**Hand-over after the visit to the national purchasing agency for rail workshops and technical colleges**

They want a bridge coordinate measuring machine for checking overhauled gearbox housings, axle boxes and castings. One specification goes into a framework tender. With our other orders, plan for 300 machines a year. Every written limit is checked at acceptance. The workshops' own fitters do the upkeep and want few different spares.

- **Travel:** 700 mm across, 1,000 mm deep, 600 mm high. 250 mm/s on each axis, reached within 0.25 s.
- **Workpieces:** up to 730 kg. Fixtures 900 mm wide must pass between the uprights. Their fixtures bolt to M12 threads on a 200 mm grid.
- **Probe:** up to 2 kg with accessories. Their styli have M5 threads.
- **Accuracy:** length error by ISO 10360-2 of at most 4 µm + L/200 (L in mm), in a room at 20 ± 1 °C. Some rooms adjoin workshops with floor vibration.
- **Space:** 1,700 mm wide, 2,100 mm deep, 3,100 mm high. At most 1,850 kg without workpiece.
- **Air:** 6 to 10 bar from the site main, at most 100 normal litres a minute.
- **Control:** the cabinet and computer are a separate lot. The cabinet supplies 48 V at up to 6 A per axis, 24 V and 5 V, and holds the safety relay. Our machine ends in sockets. The operator needs joystick control at the table and an emergency stop within reach.
- **Safety:**
  - From full speed, every axis stands within 50 mm of an emergency stop.
  - Nothing drops when power or air fails.
  - Covers that close on each other leave 25 mm for a finger (ISO 13854).
  - Moving drive parts are out of reach of the 12 mm test finger.

**Design reasoning**

**What the limits ask of the axes**

1. **Load cases.** I estimate 10.5 kg for the vertical ram with its probe, 36 kg for the carriage and 77 kg for the bridge, so the long axis (Y) moves about 124 kg. The motor's rotor adds some 25 kg as felt at the belt. Reaching 250 mm/s in 0.25 s is 1 m/s², or about 150 N. The permitted error over 1,000 mm is 9 µm, so bending that changes with carriage position may use only a micron or two.

**Which part should move**

2. **A moving bridge over a fixed table.**
   - A moving table loses. 1,000 mm of table plus 1,060 mm of travel fills 2,060 of the 2,100 mm before any cover, and the drive must accelerate another 730 kg.
   - A cantilever arm loses on droop. Carriage and ram weigh 456 N. At 1 m reach the beam below would sink FL³/3EI = 11 µm. Held at both ends over 1,215 mm it sinks FL³/48EI = 1.2 µm.

3. **An alumina beam**, 220 × 100 mm with 12 mm walls. Aluminium of the same section has a fifth of the stiffness and would sink about 6 µm.

**Guides that neither stick nor jam**

4. **Air bearings on every axis.** Ball rails have friction that reverses with direction, and with the drive at one leg this would twist the bridge. There are 28 pads: round ones of 90, 80, 60 and 50 mm, and two narrow ones. At 5 bar a pad carries about 0.44 × pressure × area: 1,390, 1,100, 620 and 430 N for the round sizes. Each sits on a ball stud with a fine thread, which also squares the axes.

5. **One narrow Y guide.** Gripping the table's two edges is the alternative, but a beam 1 K warmer than the granite grows 7 × 10⁻⁶ × 1,300 = 9 µm, more than the 6 µm film. So a cast foot straddles a granite rail 150 mm wide, and the far leg has one pad free to slide sideways. The foot has two carrying pads and four side pads, at stations 360 mm apart. Two pads under the rail's overhang pull down with 1,240 N. With the 1,215 N of bridge, carriage and ram that makes 2,455 N, against 2,780 N from the carrying pads.

6. **A carriage closed round the beam.** Two 80 mm pads ride on top, three 60 mm pads run on each side, and two 50 mm pads underneath hold it down. Each top pad carries (456 + 860)/2 = 658 N of its 1,100 N. The ram runs between two sets of pads 395 mm apart. The two narrow pads lie side by side at the lower set, so the ram can't turn.

**One drive unit for three axes**

7. **The same motor, reduction and shaft everywhere**, which keeps the spares few; only the Z motor differs, by its brake. A 0.3 N m motor drives through a 10:1 toothed belt to a pulley of 15.9 mm radius: 0.3 × 10 × 0.9 / 0.0159 = 170 N rated, and about 400 N at the 0.72 N m peak. One pulley turn is 100 mm, so 250 mm/s needs 1,500 rpm at the motor. A ball screw would push its run-out into the guide at every turn.

8. **A shaft for the belt's preload.** Two strands at 250 N pull 500 N on the overhung pulley. The 15 mm shaft sees about 70 MPa at the first keyway. The front 6203 bearing takes 500 × 96/45 = 1,070 N.

9. **A flexure between belt and moving part.** A spring steel strip 1.5 mm thick and 18 mm wide passes force along the axis and bends across its flat, so the belt hardly steers the pads. Over the 32 mm between anchor and clamp it buckles at about 2.3 kN even if one end is taken as free.

10. **A balanced ram.** Unbalanced, it would take 103 N of the motor's 170 N all the time, and a counterweight would add 10.5 kg to the carriage. An air cylinder inside the hollow ram lifts instead: 20 mm bore less a 7.9 mm rod is 265 mm², which at 3.9 bar gives 103 N. A spring-applied brake of 0.5 N m holds 0.5 × 10/0.0159 = 314 N.

**Ground, scales and lines**

11. **Table.** A granite plate 1,300 × 1,470 × 225 mm rests on three damping pads, with 24 bonded M12 inserts. The single left pad carries about 11 kN with a 730 kg workpiece centred in the measuring range; it is rated at 15 kN.

12. **Scales.** Glass scales with 0.5 µm heads lie on the granite, under the beam and on the ram's mast. Each is cemented at one point, so it keeps its own expansion. Against steel that leaves 3.5 µm per metre and kelvin.

13. **Cables and hoses.** Of six sockets at the rear, one feeds the Y drive directly and four feed a chain beside the table, then the hollow drive leg, then a chain behind the beam. The sixth feeds the emergency stops and the console, by a cable on the floor of the guideway's housing. In the chains the 7 mm drive cables bend at about 50 mm or more. The signal sockets are keyed apart from the drive sockets, and the sixth from both.

14. **Stopping.** Stop buttons, limit switches and the air-pressure switch open the safety relay. A resistor then brakes each motor and the Z brake closes. A 0.75 l reservoir behind a non-return valve floats the pads for over a second meanwhile.

**Making it at 300 a year**

- Foot, drive leg and carriage: sand-cast A356 with 1.5° draft and stock on the machined faces. Foot-to-leg and leg-to-beam joints are pinned.
- Pads, 8,400 a year: turned 6061, grooves engraved, anodised, then lapped.
- Plates: laser-cut 6061, 3 to 12 mm thick, drilled and tapped.
- Covers: 1.5 mm sheet, laser-cut, bent and coated.
- Stand: sawn steel tube, welded.
- Bought: granite, ceramic, motors, belts, scales, probe, chains and air parts.

**Assembly and service**

1. Set the stand, dampers and table with its rail; add the end frames and the Y drive.
2. Lower the foot with its pads on the rail; screw the keeper on from below.
3. Fit the Y belt and the cover band; pin on the drive leg; stand up the support leg; bolt on the beam and add the X drive.
4. Lower the carriage over the beam, add the Z drive, close the carriage with the rear plate and the tie, and fit the X belt.
5. Insert the ram from above; add the front plates, mast and Z belt.
6. Square the axes at the ball studs, lay the lines, fit the covers and map the errors.

The idler goes into the belt's loop last, so an endless belt can be changed with the drive in place. The Z brake holds the ram only through its belts, so with the air off the ram would fall during that job. While the air is still on, the ram is therefore brought to mid-height, where the belt clamp's screws face their key holes in the mast, and an 8 mm steel rod, 200 mm long, is pushed through both mast posts, 1 mm under the ram's lower buffer. The ram's 114 N bend it with at most 84 MPa. The rod is to come with the machine; so far the model has only its holes.

**Check against the tender**

- Travel: met, with 20, 30 and 10 mm more at each end of X, Y and Z, but 15 mm on X at the drive leg. With the 32 mm stylus the ball measures down to 44 mm above the table; low features need risers or a longer stylus.
- Speed and acceleration: met by calculation, 150 N needed of 170 N.
- 730 kg workpiece: met at the dampers, 11 + 7.16 × 350/1,096 = 13.3 kN of 15 kN even with its centre of gravity at the left edge of the measuring range; table bending to be tested.
- 900 mm fixtures: met, about 1,005 mm clear beside the guideway.
- M12 grid and M5 styli: met.
- 2 kg probe load: met, with the counterbalance at 4.3 bar.
- Length error, also with floor vibration: to be tested after mapping. No temperature sensors are fitted, so 1 K costs a steel length 3.5 of the 9 µm at 1,000 mm; an error budget must show before release whether the scales need them.
- Space: met, 1,497 × 1,844 × 2,805 mm.
- Mass: met by estimate, 1,550 to 1,650 kg; to be weighed.
- Air: met by calculation. 28 orifices of 0.2 mm pass at most 62 l/min, and the rod's gap seal about 5. The pads need 5 bar of the main's 6, and the service unit is rated for 10.
- Stopping within 50 mm: to be tested; I estimate 27, 15 and 9 mm for bridge, carriage and ram. After a limit switch trips, the ram has 7 mm to its buffer, so it may press into it.
- Nothing drops: met, 314 N of brake against 114 N.
- 25 mm finger gap: met by estimate, 27 mm where a wing's rear edge passes the lid of a leg, and 28.0 mm at worst where the carriage closes on the drive leg. With its buffer straight on the stop, the drive leg would leave 25.4 mm where the buffer first touches, but I estimate that the drive's 170 N can press the rubber in by another 1 mm, and its 400 N peak by 2.4 mm. So a 5 mm washer lies under that buffer: 25.4 + 5 − 2.4 = 28.0 mm. It takes 5 of the 20 mm overtravel there, so the carriage too may press into its buffer after a limit switch trips.
- 12 mm test finger: **missed**. It reaches the Y drive and parts of the X and Z belts through gaps between covers. Guards are still needed: screwed-on sheets that close these gaps, or shield the belt where a gap must stay open for the travel. They must be tried with the finger at both ends of each axis.
- Joystick console and emergency stops: met, one stop on the console and one at the table's front.
- Supply: to be tested; I estimate 6 A peak per motor.
- Ending in sockets: met, six at the rear. The front emergency stop's cable has the sixth to itself, keyed apart from the others.

Weak spots that stay open:

- At 400 N peak, yaw loads each foot station by about 700 N, and I expect films under 2 µm. These must be worked out against the pads' flatness; if the pads would touch, the peak current must come down and the braking resistance go up.
- The support leg's pad is lightly loaded and flies high. Its stiffness is still to be calculated, and its load or size changed if it is too soft.
- The foot's diamond pin has only 0.02 mm interference, so it is ordered ground to m6.
- Pad lift and hammer must be tried on the first pads.

Before its release the model below still needs the guards and the rod.

design.py (build123d, millimetres) builds the pieces and their assembly, and ends with product, the parts list, where each made piece names the folder of its shop programs. Its other words: bodies: what moves as one, the first standing still; joins: how the copies of a body hold; joints: a tree, each at 0 in the pose drawn; stops: copies that meet at the end of a range; couples: gears, screws, belts and cables; cables: drawn only; order: each copy with the way it comes from, and how far; show: about six seconds of the product at work; carries: the load of its use; yearly: how many are made in a year; spec: the ratings, loads, sizes and flows of such a product; drives: what moves each axis; tools: tool points with their payload; tolerances: datums, sizes and fits that matter, by piece. Part 1 of 5:

FILE: design.py
"""Moving-bridge coordinate measuring machine, 700 x 1000 x 600 mm, on 28 air bearings."""
import math
from contextlib import contextmanager
from dataclasses import dataclass, replace

from build123d import *


X, Y, Z = Vector(1, 0, 0), Vector(0, 1, 0), Vector(0, 0, 1)
SIDES = (-1, 1)
SHEET = 1.5  # all covers; their cut edges are broken 0.2 to 0.5 on both sides, before bending
DRAFT = math.tan(math.radians(1.5))
STOCK = 3  # on the castings' machined faces

# Table and travel
TABLE_W, TABLE_L, TABLE_T, TABLE_TOP = 1300, 1470, 225, 810  # its right edge lies under the guideway
INSERT_D, INSERT_L, INSERT_SUNK, INSERT_PITCH, INSERT_KEYS = 20, 30, 0.5, 200, (-8, -19)
INSERTS = [(315 + i * INSERT_PITCH, 235 + k * INSERT_PITCH) for i in range(4) for k in range(6)]
MEASURING, OVERTRAVEL = {"X": (-190, 510), "Y": (-590, 410), "Z": (-290, 310)}, {"X": 20, "Y": 30, "Z": 10}  # the overtravel ends at the buffers
X_RANGE, Y_RANGE, Z_RANGE = ((low - OVERTRAVEL[axis], high + OVERTRAVEL[axis]) for axis, (low, high) in MEASURING.items())
GUIDE_X, BRIDGE_Y, CARRIAGE_X = 1292, 835, 506
BEAM_Z, BEAM_H, BEAM_D, BEAM_WALL, BEAM_ENDS = 855, 220, 100, 12, (-1258, 85)
RAM_Y, RAM_TOP, RAM_W, RAM_WALL, RAM_L = -144, 751, 64, 8, 1104
SUPPORT_X = -1215

# Each link's pieces are drawn about that link's datum.
GUIDE = Pos(GUIDE_X, 0, TABLE_TOP)  # front end of the Y rail, on the table
BRIDGE = Pos(GUIDE_X, BRIDGE_Y, TABLE_TOP)  # on the table, where the rail passes under the beam
SUPPORT = BRIDGE * Pos(SUPPORT_X, 0, 0)  # on the table, under the support leg
CARRIAGE = Pos(CARRIAGE_X, BRIDGE_Y, TABLE_TOP + BEAM_Z)  # on the beam's underside, behind the ram
RAM = CARRIAGE * Pos(0, RAM_Y, RAM_TOP)  # top of the ram, on its axis
CARRIAGE_AT = CARRIAGE_X - GUIDE_X

# Stand
TUBE, TUBE_WALL, TUBE_R = 80, 4, 8
STAND_X, STAND_HALF, STAND_L, STAND_LOW, STAND_HIGH = 695, 548, 1450, 135, 450
STAND = Pos(STAND_X, TABLE_L / 2, 0)
STATION = 435  # the supports lie near the table's Airy points
SUPPORTS = [(-STAND_HALF, 0), (STAND_HALF, -STATION), (STAND_HALF, STATION)]
STEADIES = [(-STAND_HALF, -STATION), (-STAND_HALF, STATION)]
BOSS_D, BOSS_H = 55, 20
SPINDLE_M, SPINDLE_PITCH, SPINDLE_AF, SPINDLE_NOSE, SPINDLE_HEX, SPINDLE_L = 20, 1.5, 30, 12, 26, 104
FLOOR_PLATE_D, SEAT_H, SEAT_FLOOR, DAMPER_D, DAMPER_H = 150, 20, 12, 76, 20
TIE_Y, TABLE_LOW = STAND_L / 2 - TUBE / 2, TABLE_TOP - TABLE_T

# Skirts
SKIRT_X, SKIRT_Y, SKIRT_LOW, SKIRT_HIGH, SKIRT_RETURN, SKIRT_LIP = STAND_HALF + TUBE / 2 + SHEET, 730, 25, 572, 70, 20
NOTCH_HALF, NOTCH_TOP = 317, 72

# Air pads and ball studs
FILM = 0.006
PAD_T, PAD_RIM, PAD_PORT, PAD_SPOT = 19, 13, 6, 1
JEWEL_D, JEWEL_SEAT, JEWEL_L, JEWEL_BORE, GROOVE_DEPTH, GROOVE_AT, SPOKES = 2, 2.05, 3, 0.2, 0.1, 0.6, range(45, 360, 90)
PAD_D = {"Carrying pad": 90, "Large pad": 80, "Pad": 60, "Small pad": 50, "Narrow pad": 56}
PAD_RISE = {**dict.fromkeys(PAD_D, 0), "Carrying pad": 4}  # so much more metal under the ball keeps the face flat
NARROW_W, NARROW_BACK, NARROW_LOOP, PIN_AT, PIN_D, PIN_L, PIN_SEAT, PIN_PLAY = 28, 22, (40, 16), -17, 3, 16, 2.98, 1
BALL_R, BALL_Z, STUD_M, STUD_PITCH, STUD_NECK, STUD_WAIST, STUD_L, STUD_KEY = 5, 15, 12, 1, 7, 4, 38, 6
RING_BORE, RING_CORD, RING_Z, RING_GROOVE, RING_SPAN = 9, 1.5, 17, 12.1, (15.8, 17.65)  # the O-ring presses on the back of the ball, and so keeps the pad seated
FITTING_L, NUT_SPOT = 11, 26

# Guideway housing
RAIL_W, RAIL_H, RAIL_L = 150, 90, 1530  # it overhangs the table's side, so that pads can run under it
HOUSING_IN, HOUSING_OUT, HOUSING_TOP, HOUSING_LOW = -162, 203, 220, -TABLE_T
SHOULDER_X, SHOULDER_Z, SLOT_HALF, SLOT_FRONT = 168, 150, 95, -8
HOUSING_FRONT, HOUSING_REAR, SEAM_FRONT, SEAM_REAR, NOSE_Z = -80, 1750, 70, 1600, 183
FRAME_T, FRAME_BEND, CHEEK_IN, CHEEK_OUT, FRAME_LOW, FRAME_HIGH = 8, 10, -150.5, 171.5, -110, 140
BAR_D, BAR_Z, BAR_Y, BAND_HALF, BAND_T = 20, 181, (10, 1680), 98, 1  # the band stands still, and passes under the drive leg
TABLE_SIDE = TABLE_W - GUIDE_X

# Foot and drive leg
FOOT_ENDS, FOOT_PARTING, FOOT_DECK, FOOT_WALL, FOOT_SOLE, FOOT_LANE = (-195, 235), 126, (115, 137), (99, 125), 23, -120
FOOT_MID, FOOT_SPAN, CARRY_X, HOLD_X = sum(FOOT_ENDS) / 2, 360, 28, 41
KEEPER_TOP, KEEPER_SPAN, BLOCK_X, BLOCK_W, BLOCK_L, BLOCK_HOLES = -22, (20, 125), 112, 20, 120, (13, 57, 105)
PEDESTAL_IN, PEDESTAL_OUT, PEDESTAL_TOP, PEDESTALS = 100, 132.5, 199, ((-63, 15), (145, 223))
LEG_HALF, LEG_WALL, LEG_FRONT, LEG_REAR, LEG_BASE_TOP, LEG_HEAD_T, LEG_HEAD_HALF = 55, 8, -35, (190, 65), 216, 19, 84
LEG_PORTS = ((80, 240), (15, 790))  # where the loom goes in and comes out
PROP_W, PROP_D, PROP_WALL, SHOE_Z, PLATE_T = 40, 100, 4, 28, 12
KEEPER_LOW = KEEPER_TOP - PLATE_T

# Leg covers
COVER_FRONT, COVER_TOP, SCOOP_LOW = -65, 1082, 852
DRIVE_COVER_HALF, DRIVE_COVER_LOW, DRIVE_COVER_REAR, APRON = 89, 222, 255, 27
SUPPORT_COVER_HALF, SUPPORT_COVER_LOW, SUPPORT_COVER_REAR = 46.5, 6, (65, 140)
DRIVE_SCOOP, SUPPORT_SCOOP = (47, 67), (32, 44)  # cut back so far at half height and at the top
FINGER_GAP = 27  # between covers that close on each other; ISO 13854 asks 25

# Carriage
WALL_FRONT, WALL_REAR, WALL_PARTING, WALL_LOW, WALL_TOP, WALL_HALF = -96, -72, -84, -23, 441, 79
WALL_SEAT, SEAT_HALF, WALL_BACK_SEAT, WING_HALF, WING_SPAN = -91, 33, -74, 140, (140, 232)
RIB_IN, RIB_SEAT, RIB_FRONT, RIB_FLAT = 54, 74, -198, 315
DECK_LOW, DECK_TOP, DECK_HALF, DECK_REAR = 241, 267, 97.5, 81
X_PAD_HIGH, X_PAD_LOW, X_PAD_HALF, TOP_PAD_HALF, UNDER_PAD_Y, Z_PADS, PAIR_HALF = 180, 47, 124, 82, 12, (5, 400), 16
TIE_HALF, TIE_ARM_HALF, TIE_ARM = 40, 108, (-23, 47)
STRIKER_HALF, BUFFER_D, BUFFER_H, SHORT_BUFFER_H = 160, 25, 20, 10
POST_W, POST_SPAN, POST_LOW, HEAD_Z = 13, (-130, -30), 335, 1101
MAST_HALF, WEB_T, WEB_LOW, WEB_NOTCH = RIB_SEAT + POST_W, 4, 445, (36, 505)
LOOP_ARM_T, LOOP_ARM_ENDS, LOOP_ARM_SPAN, LEDGE_IN, LEDGE_REAR = 2, (-224, -82), (772, 812), 44, -184
LOOP_R, LOOP_Z, LOOP_Y, LEAD_M, LEAD_PITCH, LEAD_L, LEAD_TAP = 28, 620, (-194, -213), 8, 1, 10, 12

# Carriage covers
HOOD_HALF, HOOD_FRONT, HOOD_LOW, HOOD_TOP, HOOD_BEVEL = 120.5, -268, -35, 618, 9
WING_TOP, WING_OUT, WING_FRONT, WING_REAR, WING_FOOT = 247, 185, -170, 100, 136
TOWER_HALF, TOWER_FRONT, TOWER_TOP, TOWER_REAR = 100.5, -228, 1140, (0, 255)
VENT, VENT_PITCH, VENT_BANKS = (120, 6), 14, (110, 800)  # in the tower's back, from its lower edge

# Drive unit, the same on all axes
SPACER_L, SPACER_D, DRIVE_PLATE_T, BELT_PLANE, STAGE_PLANE = 62, 14, 8, 43, 18
SPACERS = [(-55, -72), (55, -72), (0, 74)]
SHAFT_D, JOURNAL_D, COLLAR_D, SHAFT_FILLET = 15, 17.005, 21, 0.5  # the journals are k5
BEARING_BORE, BEARING_D, BEARING_W, BEARINGS, PILOT_D, HOUSING_END = 17, 40, 12, (-14, -59), 48, -65  # 6203
MOTOR_D, MOTOR_L, ENCODER_L, MOTOR_SHAFT, MOTOR_PILOT = 54, 90, 22, 8, 25
BRAKE_L = 28  # the Z motor is longer by its brake
BOARD_W, BOARD_D, BOARD_T, BOARD_AT = 92, 60, 1.6, -70
BOARD_PLUGS = {"loom": (-24, -6), "motor": (-2, 22), "encoder": (22, 22), "brake": (0, -23), "limit 1": (22, -23), "limit 2": (39, -8)}
WHEEL_TEETH, PINION_TEETH, PULLEY_TEETH, STAGE_TEETH = 200, 20, 20, 252
# Tooth forms: pitch, land under the pitch line, back over it, tooth height, half width at root and tip
FINE, COARSE = (2, 0.254, 0.376, 0.72, 0.62, 0.35), (5, 0.42, 0.58, 1.2, 1.32, 0.9)
PULLEY_R = PULLEY_TEETH * COARSE[0] / (2 * math.pi)
BELT_W, STAGE_W, BELT_SPAN = 16, 12, {"Y": 1580, "X": 1140, "Z": 705}
Y_DRIVE, X_DRIVE, Z_DRIVE = (1620, 100), (4, 110), 356
FORK_HALF, FORK_GAP, FORK_R, FORK_THROAT, FORK_BACK = 15, 10, 11, 20, 31
CLAMP_L, CLAMP_W, CLAMP_AT, JAW_T, CAP_T, FLEXURE_T, SQUEEZE = 40, 30, 60, 8, 3, 1.5, 0.2
ANCHOR_L, ANCHOR_HALF, ANCHOR_H = 16, 12, 35
CAP_Z = COARSE[2] - SQUEEZE
FLEXURE_Z = CAP_Z + CAP_T
ANCHOR_Z = FLEXURE_Z + FLEXURE_T

# Scales, chains and air
GLASS_W, GLASS_T, SCALE_OVER, READ_GAP = 12, 2, 12, 0.8
HEAD_L, HEAD_W, HEAD_SPAN, HEAD_SCREW_Z = 28, 14, (GLASS_T + READ_GAP, 33), 29
SWITCH_L, SWITCH_GAP, SWITCH_PAST = 50, 2, 3  # a switch looks at its target from the side, so far past the measuring range
CHAIN_W, CHAIN_H, CHAIN_WALL, CHAIN_LINK, CHAIN_SHOE = 44, 25, 3, 25, 7
Y_CHAIN_R, Y_CHAIN_X, Y_CHAIN_END, X_CHAIN_R, X_CHAIN_Y, X_CHAIN_END, LOOM_X = 72, 77, 45, 55, 144, -25, 172
Y_TRAY_TOP = KEEPER_LOW - CHAIN_SHOE - CHAIN_H - 2 * Y_CHAIN_R
TRAY_ENDS, TRAY_SPAN, TRAY_LOW = (-1167, -91), (BEAM_D / 2 + SPACER_L, 190), -20
X_SHOE_TOP = TRAY_LOW + SHEET + CHAIN_H + 2 * X_CHAIN_R + CHAIN_SHOE
MANIFOLD = (90, 24, 16)
MANIFOLD_PITCH, FOOT_PORTS, WALL_PORT, PLATE_PORT, LEG_PORT_D = 14, (FOOT_MID - 72, FOOT_MID + 72), 140, 66, 32

# Ram cap, counterbalance and probe
RAM_CAP_T, SPIGOT_H, CAP_HALF, CAP_LEFT, CAP_RIGHT, CAP_EAR, CAP_REAR = 20, 15, 34, -68, 60, 51, 77
BORE_D, BARREL_D, BARREL_L, ROD_D, ROD_SPAN, KNUCKLE_Z, KNUCKLE_R, KNUCKLE_TOP = 20, 25, 690, 7.9, (395, 1093), 1113, 8, 5.5
CUP_D, CUP_SPAN, CUP_FLOAT, PISTON_L, SEAL_BORE, SEAL_W = 20, (4, 9), 1, 10, 14, 3
ADAPTER_H, PROBE_SHANK, PROBE_D, PROBE_H, PROBE_NOSE, STYLUS_L = 22, 25, 84, 86, 24, 32

# Reference sphere and console
SPHERE_AT, SPHERE_BASE_D, SPHERE_BASE_H, SPHERE_POST_D, SPHERE_POST_H, SPHERE_D, SPHERE_Z = INSERTS[9], 90, 18, 25, 150, 25, 198
CONSOLE = Pos(594, 282, TABLE_TOP)
CONSOLE_T, CONSOLE_FEET, CONSOLE_HALF, CONSOLE_FLOOR, CONSOLE_DEPTH, CONSOLE_RIM, CONSOLE_FLARE = 2, 6, 170, (-92, 95), 110, (56, 82), 0.3
PANEL = Pos(0, 0, sum(CONSOLE_RIM) / 2) * Rot(math.degrees(math.atan2(CONSOLE_RIM[1] - CONSOLE_RIM[0], 2 * CONSOLE_DEPTH)), 0, 0)
JOYSTICKS, STOP_AT, KNOB_AT, PANEL_HOLE = [(-143, -52), (143, -52)], (143, 42), (-143, 52), 22.3
CONSOLE_BOARD, GLAND_HOLE, CLINCH_HOLE = (120, 70), 12.2, 4.2
CONSOLE_PLUGS = {"cable": (50, 0), "left stick": (-35, -27), "right stick": (35, -27), "stop": (40, 27), "knob": (-40, 27), "keypad": (0, 27)}

# ISO metric screws: coarse pitch, clearance hole, hexagon key. Those of the drives and the moving links go in with thread locker
PITCH = {3: 0.5, 4: 0.7, 5: 0.8, 6: 1, 8: 1.25, 10: 1.5, 12: 1.75}
CLEAR = {3: 3.4, 4: 4.5, 5: 5.5, 6: 6.6, 8: 9, 10: 11, 12: 13.5}
KEY = {3: 2.5, 4: 3, 5: 4, 6: 5, 8: 6, 10: 8, 12: 10}
BUTTON_HEAD = {3: (5.7, 1.65, 2), 4: (7.6, 2.2, 2.5), 5: (9.5, 2.75, 3), 6: (10.5, 3.3, 4)}  # across, high, key
CAP_HEAD = {3: 5.5, 4: 7, 5: 8.5, 6: 10, 8: 13, 10: 16, 12: 18}
DRILL_POINT = 1 / math.tan(math.radians(59))


def at(point, up=Z, along=None):
    """The place whose origin is point, whose z is up and whose x is along."""
    up = Vector(up)
    return Location(Plane(Vector(point), Vector(along) if along is not None else (X if abs(up.X) < 0.9 else Y), up))


def seen(place, point):
    """A point of that place, in the coordinates that the place is given in."""
    return (place * Pos(Vector(point))).position


def heading(place, way):
    return seen(place, way) - place.position


@dataclass(frozen=True)
class Screws:
    """Like screws: their heads seat at points, and they pass through grip along way before their thread bites."""

    m: int
    length: float
    points: list
    way: Vector
    grip: float
    button: bool = False

    def within(self, place):
        return replace(self, points=[seen(place, p) for p in self.points], way=heading(place, self.way))

    def mouths(self):
        return [Vector(p) + self.way * self.grip for p in self.points]

    def depth(self):
        return math.ceil(self.length - self.grip + 2 * PITCH[self.m])


@dataclass(frozen=True)
class Standoffs:
    """Hexagon standoffs that stand at points, reach out along way, and carry a sheet or a board."""

    length: float
    points: list
    way: Vector
    sheet: float = SHEET
    m: int = 4

    def studs(self):
        return Screws(self.m, 2 * self.m, self.points, -self.way, 0)

    def screws(self):
        return Screws(self.m, 2 * self.m, [Vector(p) + self.way * (self.length + self.sheet) for p in self.points], -self.way, self.sheet, True)


@dataclass(frozen=True)
class Pad:
    """An air pad at a point of its guide; out is the guide's normal, port the side of its hose, nut the height of its lock nut."""

    piece: str
    point: tuple
    out: Vector
    port: Vector
    nut: float

    def place(self):
        return at(Vector(self.point) + self.out * FILM, self.out, self.port)

    def above(self, height):
        return Vector(self.point) + self.out * height

    def hose(self, beyond=0):
        return self.above(PAD_PORT) + self.port * (PAD_D[self.piece] / 2 - PAD_SPOT + FITTING_L + beyond)


def stage_centres():
    """The distance at which the reduction belt is tight on its two pulleys."""
    big, small = (teeth * FINE[0] / (2 * math.pi) for teeth in (WHEEL_TEETH, PINION_TEETH))
    centres = 2 * big
    for _ in range(20):
        slope = math.asin((big - small) / centres)
        centres = (STAGE_TEETH * FINE[0] - big * (math.pi + 2 * slope) - small * (math.pi - 2 * slope)) / (2 * math.cos(slope))
    return centres


def circle_of(count, radius, start, centre=(0, 0), z=0):
    turns = [math.radians(start + 360 * k / count) for k in range(count)]
    return [(centre[0] + radius * math.cos(a), centre[1] + radius * math.sin(a), z) for a in turns]


# Where the pads run
FOOT_STATIONS = [(FOOT_MID + s * FOOT_SPAN / 2, Y * -s) for s in SIDES]
FOOT_TOP_PADS = [Pad("Carrying pad", (CARRY_X, y, RAIL_H), Z, port, 45) for y, port in FOOT_STATIONS]
FOOT_SIDE_PADS = [Pad("Large pad", (s * RAIL_W / 2, y, RAIL_H / 2), X * s, port, 46) for s in SIDES for y, port in FOOT_STATIONS]
HOLD_DOWN_PADS = [Pad("Pad", (HOLD_X, y, 0), -Z, port, -KEEPER_LOW) for y, port in FOOT_STATIONS]
SUPPORT_PAD = Pad("Large pad", (0, 0, 0), Z, Vector(1, 2, 0).normalized(), SHOE_Z - 6)
X_SPOTS = [(-X_PAD_HALF, X_PAD_HIGH), (X_PAD_HALF, X_PAD_HIGH), (0, X_PAD_LOW)]
X_FRONT_PADS = [Pad("Pad", (x, -BEAM_D / 2, z), -Y, port, -WALL_SEAT - BEAM_D / 2) for (x, z), port in zip(X_SPOTS, (X, -X, Z))]
X_REAR_PADS = [Pad("Pad", (x, BEAM_D / 2, z), Y, port, DECK_REAR + PLATE_T - BEAM_D / 2) for (x, z), port in zip(X_SPOTS, (X, -X, -X))]
X_TOP_PADS = [Pad("Large pad", (s * TOP_PAD_HALF, 0, BEAM_H), Z, Vector(-2 * s, 3, 0).normalized(), 43) for s in SIDES]  # their ports face the manifold
X_UNDER_PADS = [Pad("Small pad", (s * TOP_PAD_HALF, UNDER_PAD_Y, 0), -Z, Y, PLATE_T - WALL_LOW) for s in SIDES]
Z_SETS = list(zip(Z_PADS, (Z, -Z)))
Z_SIDE_PADS = [Pad("Small pad", (s * RAM_W / 2, RAM_Y, z), X * s, port, RIB_SEAT - RAM_W / 2) for z, port in Z_SETS for s in SIDES]
Z_FRONT_PADS = [Pad(piece, (0, RAM_Y - RAM_W / 2, z), -Y, port, RAM_Y - RAM_W / 2 - RIB_FRONT + PLATE_T) for piece, (z, port) in zip(("Pad", "Small pad"), Z_SETS)]
Z_PAIR_PADS = [Pad("Narrow pad", (s * PAIR_HALF, RAM_Y + RAM_W / 2, Z_PADS[0]), Y, Z, WALL_BACK_SEAT - RAM_Y - RAM_W / 2) for s in SIDES]  # side by side, so that the ram can't turn
Z_REAR_PADS = [*Z_PAIR_PADS, Pad("Small pad", (0, RAM_Y + RAM_W / 2, Z_PADS[1]), Y, -Z, 34)]
CARRIAGE_PADS = X_TOP_PADS + X_FRONT_PADS + Z_SIDE_PADS + Z_REAR_PADS
PAD_PINS = [at((pad.point[0], WALL_SEAT + PIN_L / 2, Z_PADS[0] + PIN_AT), -Y) for pad in Z_PAIR_PADS]

# Where the drive units, belt clamps, scales, chains and manifolds sit, each on its link
STAGE = stage_centres()
Y_UNIT = at((CHEEK_OUT - FRAME_T - SPACER_L, *Y_DRIVE), X, Y)
X_UNIT = at((X_DRIVE[0], BEAM_D / 2 + SPACER_L, BEAM_Z + X_DRIVE[1]), -Y, X)
Z_UNIT = at((0, WALL_BACK_SEAT + SPACER_L, Z_DRIVE), -Y, -X)
Y_BELT_X, X_BELT_Y, Z_BELT_Y = seen(Y_UNIT, Z * BELT_PLANE).X, seen(X_UNIT, Z * BELT_PLANE).Y, seen(Z_UNIT, Z * BELT_PLANE).Y
Y_CLAMP = at((Y_BELT_X, -40, Y_DRIVE[1] + PULLEY_R), Z, -Y)
X_CLAMP = at((50, X_BELT_Y, X_DRIVE[1] - PULLEY_R), -Z, X)
Z_CLAMP = at((PULLEY_R, Z_BELT_Y - RAM_Y, RAM_CAP_T / 2), X, -Z)
SCALE_L = {name: span[1] - span[0] + 2 * SCALE_OVER for name, span in (("Y", Y_RANGE), ("X", X_RANGE), ("Z", Z_RANGE))}
Y_HEAD = at((FOOT_LANE - HEAD_W / 2, FOOT_MID, 0), Z, -Y)
X_HEAD = at((90, TIE_ARM[0] - HEAD_W / 2, 0), -Z, -X)
Z_HEAD = at((-RIB_SEAT, CAP_EAR - HEAD_W / 2, RAM_CAP_T / 2), X, -Z)
Y_SCALE = Pos(0, BRIDGE_Y + sum(Y_RANGE) / 2, 0) * Y_HEAD
X_SCALE = Pos(CARRIAGE_AT + sum(X_RANGE) / 2, 0, BEAM_Z) * X_HEAD
Z_SCALE = Pos(0, RAM_Y, RAM_TOP + sum(Z_RANGE) / 2) * Z_HEAD
FOOT_MANIFOLD = at((0, FOOT_MID, FOOT_DECK[0] + 2), -Z, Y)
X_MANIFOLD = at((0, DECK_REAR, 185), -Y, X)
Z_MANIFOLD = at((0, WALL_SEAT, 220), -Y, Z)
REGULATOR = at((-45, DECK_REAR + PLATE_T, 292), Y, X)
Y_SHOE = at((Y_CHAIN_X, Y_CHAIN_END, KEEPER_LOW), Z, Y)
X_SHOE = at((X_CHAIN_END, X_CHAIN_Y, X_SHOE_TOP))
Y_STRAIGHTS = [(Y_RANGE[1] - Y_RANGE[0]) / 4 + 30 + s * sum(Y_RANGE) / 4 for s in (1, -1)]
X_STRAIGHTS = [(X_RANGE[1] - X_RANGE[0]) / 4 + 30 + s * sum(X_RANGE) / 4 for s in (1, -1)]
Y_CHAIN = at((Y_CHAIN_X, BRIDGE_Y + Y_CHAIN_END - Y_STRAIGHTS[1], Y_TRAY_TOP + CHAIN_H / 2 + Y_CHAIN_R), Z, Y)
X_CHAIN = at((CARRIAGE_AT + X_CHAIN_END - X_STRAIGHTS[1], X_CHAIN_Y, BEAM_Z + TRAY_LOW + SHEET + CHAIN_H / 2 + X_CHAIN_R))
STOP_BOX = at((HOUSING_IN, -42, -108), -X, Y)
AIR_UNIT, RESERVOIR = (at((x, SKIRT_Y, 300), Y, X) for x in (-60, 250))
HOSE_INLET, LEAD_INLET, STOP_INLET = (-25, 1540), (20, 1650), (-110, -45)  # in the housing's floor
SOCKETS = [(x, HOUSING_REAR, -170) for x in range(-125, 76, 40)]
KEEPER_BLOCKS = [at((BLOCK_X, end, KEEPER_TOP), Z, Y * -s) for s, end in zip(SIDES, FOOT_ENDS)]
LOOP_SOCKETS = [at((2 * LOOP_R, y, LOOP_ARM_SPAN[1]), -Z) for y in LOOP_Y]

# Buffers and limit switches: a buffer's foot or a switch's face, and the way it looks
STOP_T, STOP_FOOT, STOP_HIGH, STOP_ROOF, ROOF_LOW = 4, 50, 56, 52, 188
WASHER_T = 5  # under the buffer at the drive leg, so that a finger keeps its room there when the rubber is pressed in
X_TRAVEL = (X_RANGE[0], X_RANGE[1] - WASHER_T)
X_STOP_FACES = [CARRIAGE_AT + end + s * (STRIKER_HALF + BUFFER_H) for s, end in zip(SIDES, X_RANGE)]
X_STOP_SPANS = [(95, 217), (155, 217)]
STRIKER_Y = DECK_REAR + PLATE_T / 2
SWITCH_AHEAD = {axis: (SHORT_BUFFER_H if axis == "Z" else BUFFER_H) + over - SWITCH_PAST for axis, over in OVERTRAVEL.items()}  # of the face that the buffer stands on, or on Z closes on
SWITCH_BRACKETS = [at((0, y, KEEPER_TOP - PLATE_T / 2), Z * -s) for s, y in zip(SIDES, (0, RAIL_L))]
SWITCH_BRACKET = (112, 150, 62, 24)  # its foot's ends in x, its reach and half its width
Y_BUFFERS = [((-30, 0, FOOT_PARTING), Y), ((-30, RAIL_L, FOOT_PARTING), -Y)]
X_BUFFERS = [((x, STRIKER_Y, BEAM_Z + 205), X * -s) for s, x in zip(SIDES, X_STOP_FACES)]
Z_BUFFERS = [((-22, WALL_PARTING - RAM_Y, 0), -Z), ((40, 42, RAM_CAP_T), Z)]
Y_SWITCHES = [(seen(place, (KEEPER_SPAN[1] + SWITCH_GAP, SWITCH_AHEAD["Y"], 0)), -X) for place in SWITCH_BRACKETS]
X_SWITCHES = [((x - s * SWITCH_AHEAD["X"], DECK_REAR + PLATE_T + SWITCH_GAP, BEAM_Z + 202), -Y) for s, x in zip(SIDES, X_STOP_FACES)]
Z_SWITCHES = [((CAP_LEFT + STUD_M / 2, RAM_Y + CAP_REAR + SWITCH_GAP, z - s * SWITCH_AHEAD["Z"]), -Y) for s, z in zip(SIDES, (WALL_TOP, HEAD_Z))]
SWITCH_DEPTH = {"Y": SWITCH_BRACKET[1] - STOP_T - KEEPER_SPAN[1] - SWITCH_GAP, "X": BEAM_D / 2 + STOP_HIGH - X_SWITCHES[0][0][1], "Z": POST_SPAN[1] - Z_SWITCHES[0][0][1]}  # from its face to its sheet

# Screws of the stand, in its coordinates; those of the air unit and the reservoir in their own
SKIRT_SCREWS = {(s, e): Screws(4, 8, [(s * SKIRT_X, e * (STAND_L / 2 - 35), z) for z in (STAND_LOW, STAND_HIGH)], X * -s, SHEET, True) for s in SIDES for e in SIDES}
SIDE_SCREWS = {s: Screws(4, 8, [(s * SKIRT_X, y, z) for y in (-620, 620) for z in (STAND_LOW, STAND_HIGH)], X * -s, SHEET, True) for s in SIDES}
AIR_UNIT_SCREWS = Screws(6, 12, [(s * 40, -45, 3) for s in SIDES], -Z, 3 + SHEET)
RESERVOIR_SCREWS = Screws(6, 12, [(s * 60, e * 48, 3) for s in SIDES for e in SIDES], -Z, 3 + SHEET)

# Screws of the guideway
RAIL_BOLTS = Screws(12, 110, [((TABLE_SIDE - RAIL_W / 2) / 2, TABLE_L / 2 + k * 320, -85) for k in range(-2, 3)], Z, 85)
FRAME_SCREWS = [Screws(8, 20, [(x, -FRAME_T, z) for x in (-120, -30) for z in (-35, -85)], Y, FRAME_T),
                Screws(8, 25, [(s * 45, RAIL_L + FRAME_T, z) for s in SIDES for z in (20, 70)], -Y, FRAME_T)]
SWITCH_BRACKET_SCREWS = Screws(6, 12, [(126, STOP_T, s * 14) for s in SIDES], -Y, STOP_T, True)
BAR_SCREWS = [[Screws(8, 20, [(x, y, BAR_Z)], way, FRAME_T) for x, way in ((CHEEK_IN, X), (CHEEK_OUT, -X))] for y in BAR_Y]
LID_Y = (SEAM_FRONT + 14, SEAM_REAR - 20)
INNER_LID_SCREWS, OUTER_LID_SCREWS = (Screws(5, 10, [(x, y, HOUSING_TOP) for y in LID_Y], -Z, SHEET, True) for x in (-122, 140))
INNER_REACH, OUTER_REACH = CHEEK_IN - HOUSING_IN - SHEET, HOUSING_OUT - SHEET - CHEEK_OUT
HOUSING_POINTS = {"cover": [(LID_Y[0], 40), (LID_Y[1], -60)], "front": [(40, 30), (40, 125)], "rear": [(1675, -70), (1675, 125)]}
INNER_POSTS = {key: Standoffs(INNER_REACH, [(CHEEK_IN, y, z) for y, z in points], -X) for key, points in HOUSING_POINTS.items()}
OUTER_POSTS = {key: Standoffs(OUTER_REACH, [(CHEEK_OUT, y, z) for y, z in points], X) for key, points in HOUSING_POINTS.items()}
Y_TRAY_T, Y_TRAY_ENDS = 2, (200, 1440)
TRAY_TRAVEL = 3  # of a screw in the slots of both chain trays
Y_TRAY_SCREWS = Screws(6, 12, [(TABLE_SIDE + Y_TRAY_T, y, Y_TRAY_TOP + 45) for y in (260, 820, 1380)], -X, Y_TRAY_T, True)
STOP_BOX_SCREWS = Screws(4, 10, [(0, s * 22, -SHEET) for s in SIDES], Z, SHEET, True)

# Screws of the bridge
LEG_BOLTS = Screws(8, 25, [(s * 117, y, PEDESTAL_TOP + 8.5) for s in SIDES for y in (-10, 180)], -Z, 8.5)
DOWEL_D, DOWEL_SEAT, DOWEL_SLIP, DOWEL_L, DOWEL_SUNK = 8, 7.98, 8.03, 30, 19  # the foot's second pin is a diamond pin
DOWEL_POSITION = 0.04  # zone of the pin holes between foot and leg; the diamond pin takes up 0.07 each way
DOWEL_TRAVEL = 1  # the leg's second pin stands in an oblong bush of the beam
LEG_DOWELS, BEAM_DOWELS = [(-117, -42, PEDESTAL_TOP), (117, 206, PEDESTAL_TOP)], [(s * 71, 0, BEAM_Z) for s in SIDES]
BLOCK_SCREWS = Screws(8, 75, [(x, 0, -PLATE_T) for x in BLOCK_HOLES], Z, FOOT_SOLE - KEEPER_LOW)
KEEPER_SCREWS = [BLOCK_SCREWS.within(place) for place in KEEPER_BLOCKS]
BEAM_BOLTS = Screws(8, 30, [(s * 71, y, BEAM_Z - LEG_HEAD_T) for s in SIDES for y in (-30, 30)], Z, LEG_HEAD_T)
PROP_BOLTS = Screws(8, 25, [(s * 33, y, BEAM_Z - PLATE_T) for s in SIDES for y in (-28, 28)], Z, PLATE_T)
DRIVE_COVER_POSTS = {s: Standoffs(35, [(s * (DRIVE_COVER_HALF - SHEET - 35), y, z) for y, z in ((0, 270), (140, 270), (15, 720))], X * s) for s in SIDES}
SUPPORT_COVER_POSTS = {s: Standoffs(25, [(s * PROP_W / 2, y, z) for y, z in ((-25, 170), (25, 460), (-25, 750))], X * s) for s in SIDES}
X_STOP_SCREWS = [Screws(6, 14, [(x + s * 36, BEAM_D / 2 + STOP_T, BEAM_Z + z) for z in heights], -Y, STOP_T) for s, x, heights in zip(SIDES, X_STOP_FACES, ((135, 200), (168, 204)))]
TRAY_SCREWS = Screws(6, 75, [(x, TRAY_SPAN[0] + SHEET, BEAM_Z + z) for x in (TRAY_ENDS[0] + 18, TRAY_ENDS[1] - 18) for z in (18, 40)], -Y, SPACER_L + SHEET)

# Screws of the carriage and the ram
REAR_PLATE_SCREWS = Screws(8, 30, [(x, DECK_REAR + PLATE_T, (DECK_LOW + DECK_TOP) / 2) for x in (-72, -24, 24, 72)], -Y, PLATE_T)
TIE_SCREWS = [Screws(6, 25, [(s * 28, y, WALL_LOW - PLATE_T) for s in SIDES], Z, PLATE_T) for y in (WALL_PARTING, STRIKER_Y)]
FRONT_PLATE_SCREWS = Screws(8, 25, [(s * 66, e * 16, PLATE_T) for s in SIDES for e in SIDES], -Z, PLATE_T)
FRONT_PLATES = [at((0, RIB_FRONT, z), -Y, X) for z in Z_PADS]
POST_SCREWS = {s: Screws(6, 25, [(s * MAST_HALF, y, z) for y in (-118, -84) for z in (350, 412)], X * -s, POST_W) for s in SIDES}
HEAD_SCREWS = Screws(6, 25, [(s * (MAST_HALF - POST_W / 2), y, HEAD_Z + PLATE_T) for s in SIDES for y in (-115, -45)], -Z, PLATE_T)
WEB_SCREWS = Screws(5, 16, [(s * (MAST_HALF - POST_W / 2), POST_SPAN[1] + WEB_T, z) for s in SIDES for z in range(WEB_LOW + 35, HEAD_Z, 145)], -Y, WEB_T)
LOOP_ARM_SCREWS = Screws(4, 10, [(MAST_HALF + LOOP_ARM_T, y, LOOP_ARM_SPAN[0] + 14) for y in (-120, -88)], -X, LOOP_ARM_T, True)
HOOD_POSTS = {s: Standoffs(45, [(s * RIB_SEAT, -186, z) for z in (70, 335)], X * s) for s in SIDES}
TOWER_POSTS = {s: Standoffs(12, [(s * MAST_HALF, -60, z) for z in (520, 1020)], X * s) for s in SIDES}
TOWER_SCREWS = {s: Screws(4, 12, [(s * TOWER_HALF, y, 258) for y in (-45, 45)], X * -s, 2 * SHEET, True) for s in SIDES}
BRACKET_T = 4
BRACKET_SCREWS = Screws(5, 12, [(X_CHAIN_END - 20 + s * 10, DECK_REAR + PLATE_T + BRACKET_T, X_SHOE_TOP + 28) for s in SIDES], -Y, BRACKET_T)
REGULATOR_SCREWS = Screws(4, 35, [(s * 14, 0, 26) for s in SIDES], -Z, 26)

# Screws of shared units, in each unit's coordinates
UNIT_SCREWS = Screws(6, 80, [(x, y, -DRIVE_PLATE_T) for x, y in SPACERS], Z, DRIVE_PLATE_T + SPACER_L)
HOUSING_SCREWS = Screws(4, 14, circle_of(3, 30, 30, z=-2 * DRIVE_PLATE_T), Z, DRIVE_PLATE_T)
MOTOR_SCREWS = Screws(4, 14, circle_of(4, 22, 45, (0, -STAGE)), -Z, DRIVE_PLATE_T)
BOARD_HOLES = [(s * (BOARD_W / 2 - 4), e * (BOARD_D / 2 - 4)) for s in SIDES for e in SIDES]
BOARD_POSTS = Standoffs(10, [(x, BOARD_AT + y, -DRIVE_PLATE_T) for x, y in BOARD_HOLES], -Z, BOARD_T, 3)
IDLER_SCREW = Screws(6, 2 * FORK_HALF, [(0, 0, -FORK_HALF)], Z, FORK_HALF + FORK_GAP, True)
CLAMP_SCREWS = Screws(3, 12, [(CLAMP_AT + s * 12.5, e * 11.5, ANCHOR_Z) for s in SIDES for e in SIDES], -Z, ANCHOR_Z + COARSE[1])
FLEXURE_SCREWS = Screws(4, 8, [(0, s * 4.5, FLEXURE_Z) for s in SIDES], Z, FLEXURE_T, True)
ANCHOR_SCREWS = {s: Screws(5, 35, [(0, s * ANCHOR_HALF, ANCHOR_Z + z) for z in (16, 28)], Y * -s, 2 * ANCHOR_HALF) for s in SIDES}
READ_HEAD_SCREWS = Screws(3, 20, [(s * 6, -HEAD_W / 2, HEAD_SCREW_Z) for s in SIDES], Y, HEAD_W)
MANIFOLD_SCREWS = Screws(4, 20, [(s * 20, 0, 11) for s in SIDES], -Z, 11)
SHOE_SCREWS = Screws(4, 10, [(x, 9, -4) for x in (-30, -10)], Z, 4, True)
Y_CHAIN_SCREWS = Screws(4, 6, [(Y_STRAIGHTS[0] - 12, s * 10, -Y_CHAIN_R - CHAIN_H / 2 - Y_TRAY_T) for s in SIDES], Z, Y_TRAY_T, True)
X_CHAIN_SCREWS = Screws(4, 6, [(X_STRAIGHTS[0] - 12, s * 10, -X_CHAIN_R - CHAIN_H / 2 - SHEET) for s in SIDES], Z, SHEET, True)
PANEL_SCREWS = Screws(3, 6, [(s * 176, y, CONSOLE_T) for s in SIDES for y in (-88, 88)], -Z, CONSOLE_T, True)
CONSOLE_HOLES = [(s * (CONSOLE_BOARD[0] / 2 - 4), e * (CONSOLE_BOARD[1] / 2 - 4)) for s in SIDES for e in SIDES]
CONSOLE_POSTS = Standoffs(10, [(x, y, CONSOLE_FEET + CONSOLE_T) for x, y in CONSOLE_HOLES], Z, BOARD_T, 3)
CONSOLE_GLAND = at((CONSOLE_HALF + 22 * CONSOLE_FLARE, 10, CONSOLE_FEET + 22), Vector(1, 0, -CONSOLE_FLARE).normalized(), Y)


# Features

ADD, CUT, KEEP = Mode.ADD, Mode.SUBTRACT, Mode.INTERSECT
BASED = (Align.CENTER, Align.CENTER, Align.MIN)


def block(xs, ys, zs, mode=ADD):
    with Locations((sum(xs) / 2, sum(ys) / 2, sum(zs) / 2)):
        Box(abs(xs[1] - xs[0]), abs(ys[1] - ys[0]), abs(zs[1] - zs[0]), mode=mode)


def both(half):
    return -half, half


def mirrored(points):
    """A whole outline from its right half."""
    return [*points, *((-p[0], *p[1:]) for p in reversed(points) if p[0])]


def outline(points):
    """A face through corners (a, b), or (a, b, radius) where one is rounded."""
    with BuildSketch() as sketch:
        with BuildLine():
            Polyline(*(p[:2] for p in points), close=True)
        make_face()
        for p in points:
            if len(p) > 2:
                fillet(sketch.vertices().sort_by_distance((*p[:2], 0))[0], p[2])
    return sketch.face()


def prism(axis, points, span, mode=ADD):
    """An outline in (y, z), (x, z) or (x, y), extruded along that axis over span."""
    plane = {"X": Plane.YZ.offset(span[0]), "Y": Plane.XZ.offset(-span[0]), "Z": Plane.XY.offset(span[0])}[axis]
    extrude(outline(points).moved(Location(plane)), span[1] - span[0], dir={"X": X, "Y": Y, "Z": Z}[axis], mode=mode)


def turned(points, mode=ADD):
    """A profile in (radius, z), revolved about z."""
    revolve(outline(points).moved(Location(Plane.XZ)), Axis.Z, mode=mode)


def rods(points, way, d, length, mode=ADD):
    with Locations(*(at(p, way) for p in points)):
        Cylinder(d / 2, length, align=BASED, mode=mode)


def disc(d, span, mode=ADD):
    rods([(0, 0, span[0])], Z, d, span[1] - span[0], mode)


def holes(points, way, d, depth):
    rods(points, way, d, depth, CUT)


def drilled(points, way, d, depth):
    """Blind holes that end in the drill's point."""
    drill = Solid.revolve(outline([(0, 0), (d / 2, 0), (d / 2, depth), (0, depth + DRILL_POINT * d / 2)]).moved(Location(Plane.XZ)), 360, Axis.Z)
    with Locations(*(at(p, way) for p in points)):
        add(drill, mode=CUT)


def hexagon(af, span, mode=ADD):
    prism("Z", [p[:2] for p in circle_of(6, af / math.sqrt(3), 0)], span, mode)


def clearance(screws):
    holes(screws.points, screws.way, CLEAR[screws.m], screws.grip)


def slots(points, way, along, width, travel, depth):
    with BuildSketch(*(Plane(Vector(p), along, way) for p in points)) as sketch:
        SlotCenterToCenter(travel, width)
    extrude(sketch.sketch, depth, way, mode=CUT)


def tapped(screws, through=None):
    """The threads that these screws bite in: blind, or through a wall so thick."""
    holes(screws.mouths(), screws.way, screws.m, through or screws.depth())
    if not through:
        drilled(screws.mouths(), screws.way, round(screws.m - PITCH[screws.m] + 0.01, 1), screws.depth() + 2 * PITCH[screws.m])


def stud_holes(pads, spot=True):
    for pad in pads:
        holes([pad.above(PAD_T)], pad.out, STUD_M, pad.nut - PAD_T)
        if spot:
            holes([pad.above(pad.nut)], pad.out, NUT_SPOT, 10)


def buffer_holes(buffers, through):
    for point, way in buffers:
        holes([point], -way, 6, through)


def switch_seat(axis, switch):
    """Where a switch enters its sheet."""
    return Vector(switch[0]) - switch[1] * SWITCH_DEPTH[axis]


def panel_normal(points):
    return sum((a.cross(b) for a, b in zip(points, points[1:] + points[:1])), Vector()).normalized()


def shared_edges(first, second):
    """The pairs of edge numbers along which two panels meet."""
    ends = lambda points, k: (points[k], points[(k + 1) % len(points)])
    return [(i, k) for i in range(len(first)) for k in range(len(second)) if all(min((p - q).length for q in ends(second, k)) < 1e-4 for p in ends(first, i))]


def set_back(points, setbacks):
    """A panel's corners after each edge has moved inward; edges in one line move together."""
    normal, count = panel_normal(points), len(points)
    inward = [normal.cross(points[(k + 1) % count] - points[k]).normalized() for k in range(count)]
    for k in [*range(count)] * 2:
        if inward[k - 1].dot(inward[k]) > 0.99999:
            setbacks[k - 1] = setbacks[k] = max(setbacks[k - 1], setbacks[k])
    corners = []
    for k, point in enumerate(points):
        a, b, c = setbacks[k - 1], setbacks[k], inward[k - 1].dot(inward[k])
        corners.append(point + (inward[k] * b if c > 0.99999 else (inward[k - 1] * (a - c * b) + inward[k] * (b - c * a)) / (1 - c * c)))
    return corners


def folded(t, inside, *panels, bend=None):
    """Sheet of thickness t behind sharp-cornered panels. Each panel is bent, at an inner radius of bend or t, from the earlier one
    with which it shares the longest edge; other shared edges are open corners. inside lies behind the first panel."""
    panels = [[Vector(p) for p in points] for points in panels]
    if panel_normal(panels[0]).dot(Vector(inside) - panels[0][0]) > 0:
        panels[0].reverse()
    setbacks, bends, solids = [[0] * len(points) for points in panels], [], []
    for child in range(1, len(panels)):
        meetings = lambda: sorted(((other, i, k) for other in range(child) for i, k in shared_edges(panels[other], panels[child])), key=lambda m: (panels[m[0]][m[1]] - (panels[m[0]] * 2)[m[1] + 1]).length)
        parent, i, k = meetings()[-1]
        if (panels[parent][i] - panels[child][k]).length < 1e-4:
            panels[child].reverse()
        for meeting in meetings():
            other, i, k = meeting
            first, second = panel_normal(panels[other]), panel_normal(panels[child])
            edge = ((panels[other] * 2)[i + 1] - panels[other][i]).normalized()
            half = math.tan(math.radians(first.get_angle(second)) / 2)
            radius = (bend or t) + t if first.cross(second).dot(edge) > 0 else -(bend or t)
            bent = meeting == meetings()[-1]
            setbacks[other][i] = setbacks[child][k] = abs(radius) * half if bent else t * half + 0.2
            if bent:
                bends.append((other, i, child, k, edge, radius))
    flats = [set_back(points, backs) for points, backs in zip(panels, setbacks)]
    for points in flats:
        solids.append(Solid.extrude(Face(Wire.make_polygon(points)), panel_normal(points) * -t))
    for parent, i, child, k, edge, radius in bends:
        first, second, corner = panel_normal(panels[parent]), panel_normal(panels[child]), flats[parent][i]
        start = max(0, ((flats[child] * 2)[k + 1] - corner).dot(edge))
        end = min(((flats[parent] * 2)[i + 1] - corner).dot(edge), (flats[child][k] - corner).dot(edge))
        centre, ways = corner + edge * start - first * radius, (first, (first + second).normalized(), second)
        face, back = ([centre + way * r for way in ways] for r in (radius, radius - t))
        section = Wire([Edge.make_three_point_arc(*face), Edge.make_line(face[2], back[2]), Edge.make_three_point_arc(*back[::-1]), Edge.make_line(back[0], face[0])])
        solids.append(Solid.extrude(Face(section), edge * (end - start)))
    add(solids[0].fuse(*solids[1:]))


def strips(axis, profile, span):
    """The panels of a section that runs along that axis over span."""
    point = {"X": lambda p, s: (s, *p), "Y": lambda p, s: (p[0], s, p[1]), "Z": lambda p, s: (*p, s)}[axis]
    return [[point(a, span[0]), point(b, span[0]), point(b, span[1]), point(a, span[1])] for a, b in zip(profile, profile[1:])]


def box_tube(w, d, wall, radius, span, axis="Z"):
    prism(axis, mirrored([(w / 2, -d / 2, radius), (w / 2, d / 2, radius)]), span)
    inner = (radius - wall,) if radius > wall else ()
    prism(axis, mirrored([(w / 2 - wall, wall - d / 2, *inner), (w / 2 - wall, d / 2 - wall, *inner)]), span, CUT)


# Stand and skirts


def make_stand_rail():
    with BuildPart() as rail:
        box_tube(TUBE, TUBE, TUBE_WALL, TUBE_R, both(STAND_L / 2), "Y")
        holes([(0, k * STATION, TUBE / 2) for k in (-1, 0, 1)], -Z, SPINDLE_M + 2, TUBE_WALL)
        places = {p[1] for screws in (SKIRT_SCREWS[1, -1], SKIRT_SCREWS[1, 1], SIDE_SCREWS[1]) for p in screws.points}
        holes([(TUBE / 2, y, 0) for y in places], -X, SIDE_SCREWS[1].m, TUBE_WALL)
    return rail.part


def make_stand_tie():
    with BuildPart() as tie:
        box_tube(TUBE, TUBE, TUBE_WALL, TUBE_R, both(STAND_HALF - TUBE / 2), "X")
        holes([(0, 0, TUBE / 2)], -Z, 6, TUBE_WALL)  # vent
    return tie.part


def make_stand_post():
    with BuildPart() as post:
        box_tube(TUBE, TUBE, TUBE_WALL, TUBE_R, both((STAND_HIGH - STAND_LOW - TUBE) / 2))
        holes([(0, TUBE / 2, 0)], -Y, 6, TUBE_WALL)  # vent
    return post.part


def make_stand_boss():
    with BuildPart() as boss:
        disc(BOSS_D, (0, BOSS_H))
        chamfer(boss.edges().filter_by(GeomType.CIRCLE), 1)
        disc(SPINDLE_M, (0, BOSS_H), CUT)
    return boss.part


def make_spindle():
    r, root = SPINDLE_M / 2, SPINDLE_M / 2 - 1.2
    with BuildPart() as spindle:
        turned([(0, 0), (r, 0, 4.5), (r, SPINDLE_NOSE), (r, SPINDLE_HEX), (root, SPINDLE_HEX), (root, SPINDLE_HEX + 4), (r, SPINDLE_HEX + 4), (r, SPINDLE_L - 1.2), (root, SPINDLE_L), (0, SPINDLE_L)])
        hexagon(SPINDLE_AF, (SPINDLE_NOSE, SPINDLE_HEX))
    return spindle.part


def seat_plate(d):
    """Tilts on a spindle's nose."""
    r, socket = d / 2, SPINDLE_M / 2 + 0.25
    with BuildPart() as plate:
        turned([(0, 0), (r - 1, 0), (r, 1), (r, SEAT_FLOOR), (SPINDLE_M, SEAT_H), (socket, SEAT_H), (socket, SEAT_FLOOR), (0, SEAT_FLOOR)])
    return plate.part


def make_floor_plate():
    return seat_plate(FLOOR_PLATE_D)


def make_damper_plate():
    return seat_plate(DAMPER_D)


def end_skirt():
    side = lambda s: [(s * SKIRT_X, y, z) for y, z in ((0, SKIRT_LOW), (SKIRT_RETURN, SKIRT_LOW), (SKIRT_RETURN, SKIRT_HIGH), (SKIRT_LIP, SKIRT_HIGH), (0, SKIRT_HIGH))]
    face = [(x, 0, z) for x, z in mirrored([(NOTCH_HALF, NOTCH_TOP), (NOTCH_HALF, SKIRT_LOW), (SKIRT_X, SKIRT_LOW), (SKIRT_X, SKIRT_HIGH)])]
    folded(SHEET, Y, face, side(-1), side(1), *strips("X", [(0, SKIRT_HIGH), (SKIRT_LIP, SKIRT_HIGH)], both(SKIRT_X)))
    for s in SIDES:
        clearance(SKIRT_SCREWS[s, -1].within(Pos(0, SKIRT_Y, 0)))


FRONT_SKIRT, REAR_SKIRT = Pos(0, -SKIRT_Y, 0), Pos(0, SKIRT_Y, 0) * Rot(0, 0, 180)


def make_front_skirt():
    with BuildPart() as skirt:
        end_skirt()
    return skirt.part


def make_rear_skirt():
    with BuildPart() as skirt:
        end_skirt()
        clearance(AIR_UNIT_SCREWS.within(REAR_SKIRT.inverse() * AIR_UNIT))
        clearance(RESERVOIR_SCREWS.within(REAR_SKIRT.inverse() * RESERVOIR))
    return skirt.part


def make_side_skirt():
    with BuildPart() as skirt:
        folded(SHEET, -X, *strips("Y", [(0, SKIRT_HIGH), (0, SKIRT_LOW), (-SKIRT_LIP, SKIRT_LOW)], both(SKIRT_Y - SKIRT_RETURN - 1)))
        clearance(SIDE_SCREWS[1].within(Pos(-SKIRT_X, 0, 0)))
    return skirt.part


def make_table_insert():
    r, groove = INSERT_D / 2, INSERT_D / 2 - 1
    with BuildPart() as insert:
        keys = [p for z in INSERT_KEYS for p in ((r, z), (groove, z), (groove, z - 3), (r, z - 3))]  # key the resin
        turned([(0, 0), (r - 0.5, 0), (r, -0.5), *keys, (r, 1 - INSERT_L), (r - 1, -INSERT_L), (0, -INSERT_L)])
        disc(12, (-INSERT_L, 0), CUT)  # M12 clamping thread
    return insert.part


# Air bearings


SOCKET_D = 2 * BALL_R + 0.2
SOCKET_Z = BALL_Z - BALL_R / math.sin(math.radians(59)) + DRILL_POINT * SOCKET_D / 2  # the stud's ball sits in the drill's cone

def pad_body(d, back, ring=(), rise=0):
    """The face lies on z = 0, and is lapped after anodising. Air comes in at +x, passes the jewel, and spreads by the grooves.
    The coat leaves them 0.08 to 0.1 deep; deeper ones store so much air that the pad hammers.
    On a film of 5 to 7 microns at 5 bar the pads of 90, 80, 60 and 50 carry 1390, 1100, 620 and 430 N, and a narrow one 320 N."""
    r = d / 2
    turned([(0, 0), *ring, (r - 0.5, 0), (r, 0.5), (r, PAD_RIM + rise), (back, PAD_T + rise), (0, PAD_T + rise)])
    port = [(r - PAD_SPOT, 0, PAD_PORT)]
    holes(port, X, 10, 2 * PAD_SPOT)
    holes(port, -X, 5, 6)
    drilled(port, -X, 4.2, r + JEWEL_D - PAD_SPOT)
    disc(JEWEL_SEAT, (0, PAD_PORT), CUT)
    drilled([(0, 0, PAD_T + rise)], -Z, SOCKET_D, PAD_T - SOCKET_Z)
    disc(RING_GROOVE, [z + rise for z in RING_SPAN], CUT)


def groove_section(place):
    return outline([(-2 * GROOVE_DEPTH, -GROOVE_DEPTH), (2 * GROOVE_DEPTH, -GROOVE_DEPTH), (0, GROOVE_DEPTH)]).moved(place * Location(Plane.YZ))


def spokes(angles, length):
    for angle in angles:
        extrude(groove_section(Rot(0, 0, angle)), length, dir=X.rotate(Axis.Z, angle), mode=CUT)


def round_pad(piece):
    ring, deep = GROOVE_AT * PAD_D[piece] / 2, GROOVE_DEPTH
    with BuildPart() as pad:
        pad_body(PAD_D[piece], 12, [(ring - deep, 0), (ring, deep), (ring + deep, 0)], PAD_RISE[piece])
        spokes(SPOKES, ring)
    return pad.part


def make_carrying_pad():
    return round_pad("Carrying pad")


def make_large_pad():
    return round_pad("Large pad")


def make_pad():
    return round_pad("Pad")


def make_small_pad():
    return round_pad("Small pad")


def make_narrow_pad():
    """Two lie side by side on one face of the ram; a pin that stands loose in its back keeps it upright."""
    d, (long, wide) = PAD_D["Narrow pad"], NARROW_LOOP
    straight = long - wide
    with BuildPart() as pad:
        pad_body(d, NARROW_BACK)
        block(both(d), both(NARROW_W / 2), (0, PAD_T), KEEP)
        for s in SIDES:
            section = groove_section(Pos(s * straight / 2, -s * wide / 2, 0))
            extrude(section, straight, dir=X * -s, mode=CUT)
            revolve(section, Axis((s * straight / 2, 0, 0), Z), 180, mode=CUT)
        spokes((90, 270), wide / 2)
        drilled([(PIN_AT, 0, PAD_T)], -Z, PIN_D + PIN_PLAY, PIN_L / 2)
    return pad.part


def make_ball_stud():
    r, waist = STUD_M / 2, math.sqrt(BALL_R ** 2 - STUD_WAIST ** 2)
    with BuildPart() as stud:
        Sphere(BALL_R)
        turned([(0, waist), (STUD_WAIST, waist), (STUD_WAIST, STUD_NECK + STUD_WAIST - r), (r, STUD_NECK), (r, STUD_L - 0.8), (r - 0.8, STUD_L), (0, STUD_L)])
        drilled([(0, 0, STUD_L)], -Z, STUD_KEY, 8)
        hexagon(STUD_KEY, (STUD_L - 6, STUD_L), CUT)
    return stud.part


# Guideway


def end_frame_holes(end, keys):
    clearance(FRAME_SCREWS[end])
    buffer_holes([Y_BUFFERS[end]], FRAME_T)
    for screws in (SWITCH_BRACKET_SCREWS.within(SWITCH_BRACKETS[end]), INNER_LID_SCREWS, OUTER_LID_SCREWS, *(posts[key].studs() for posts in (INNER_POSTS, OUTER_POSTS) for key in keys)):
        tapped(screws, FRAME_T)
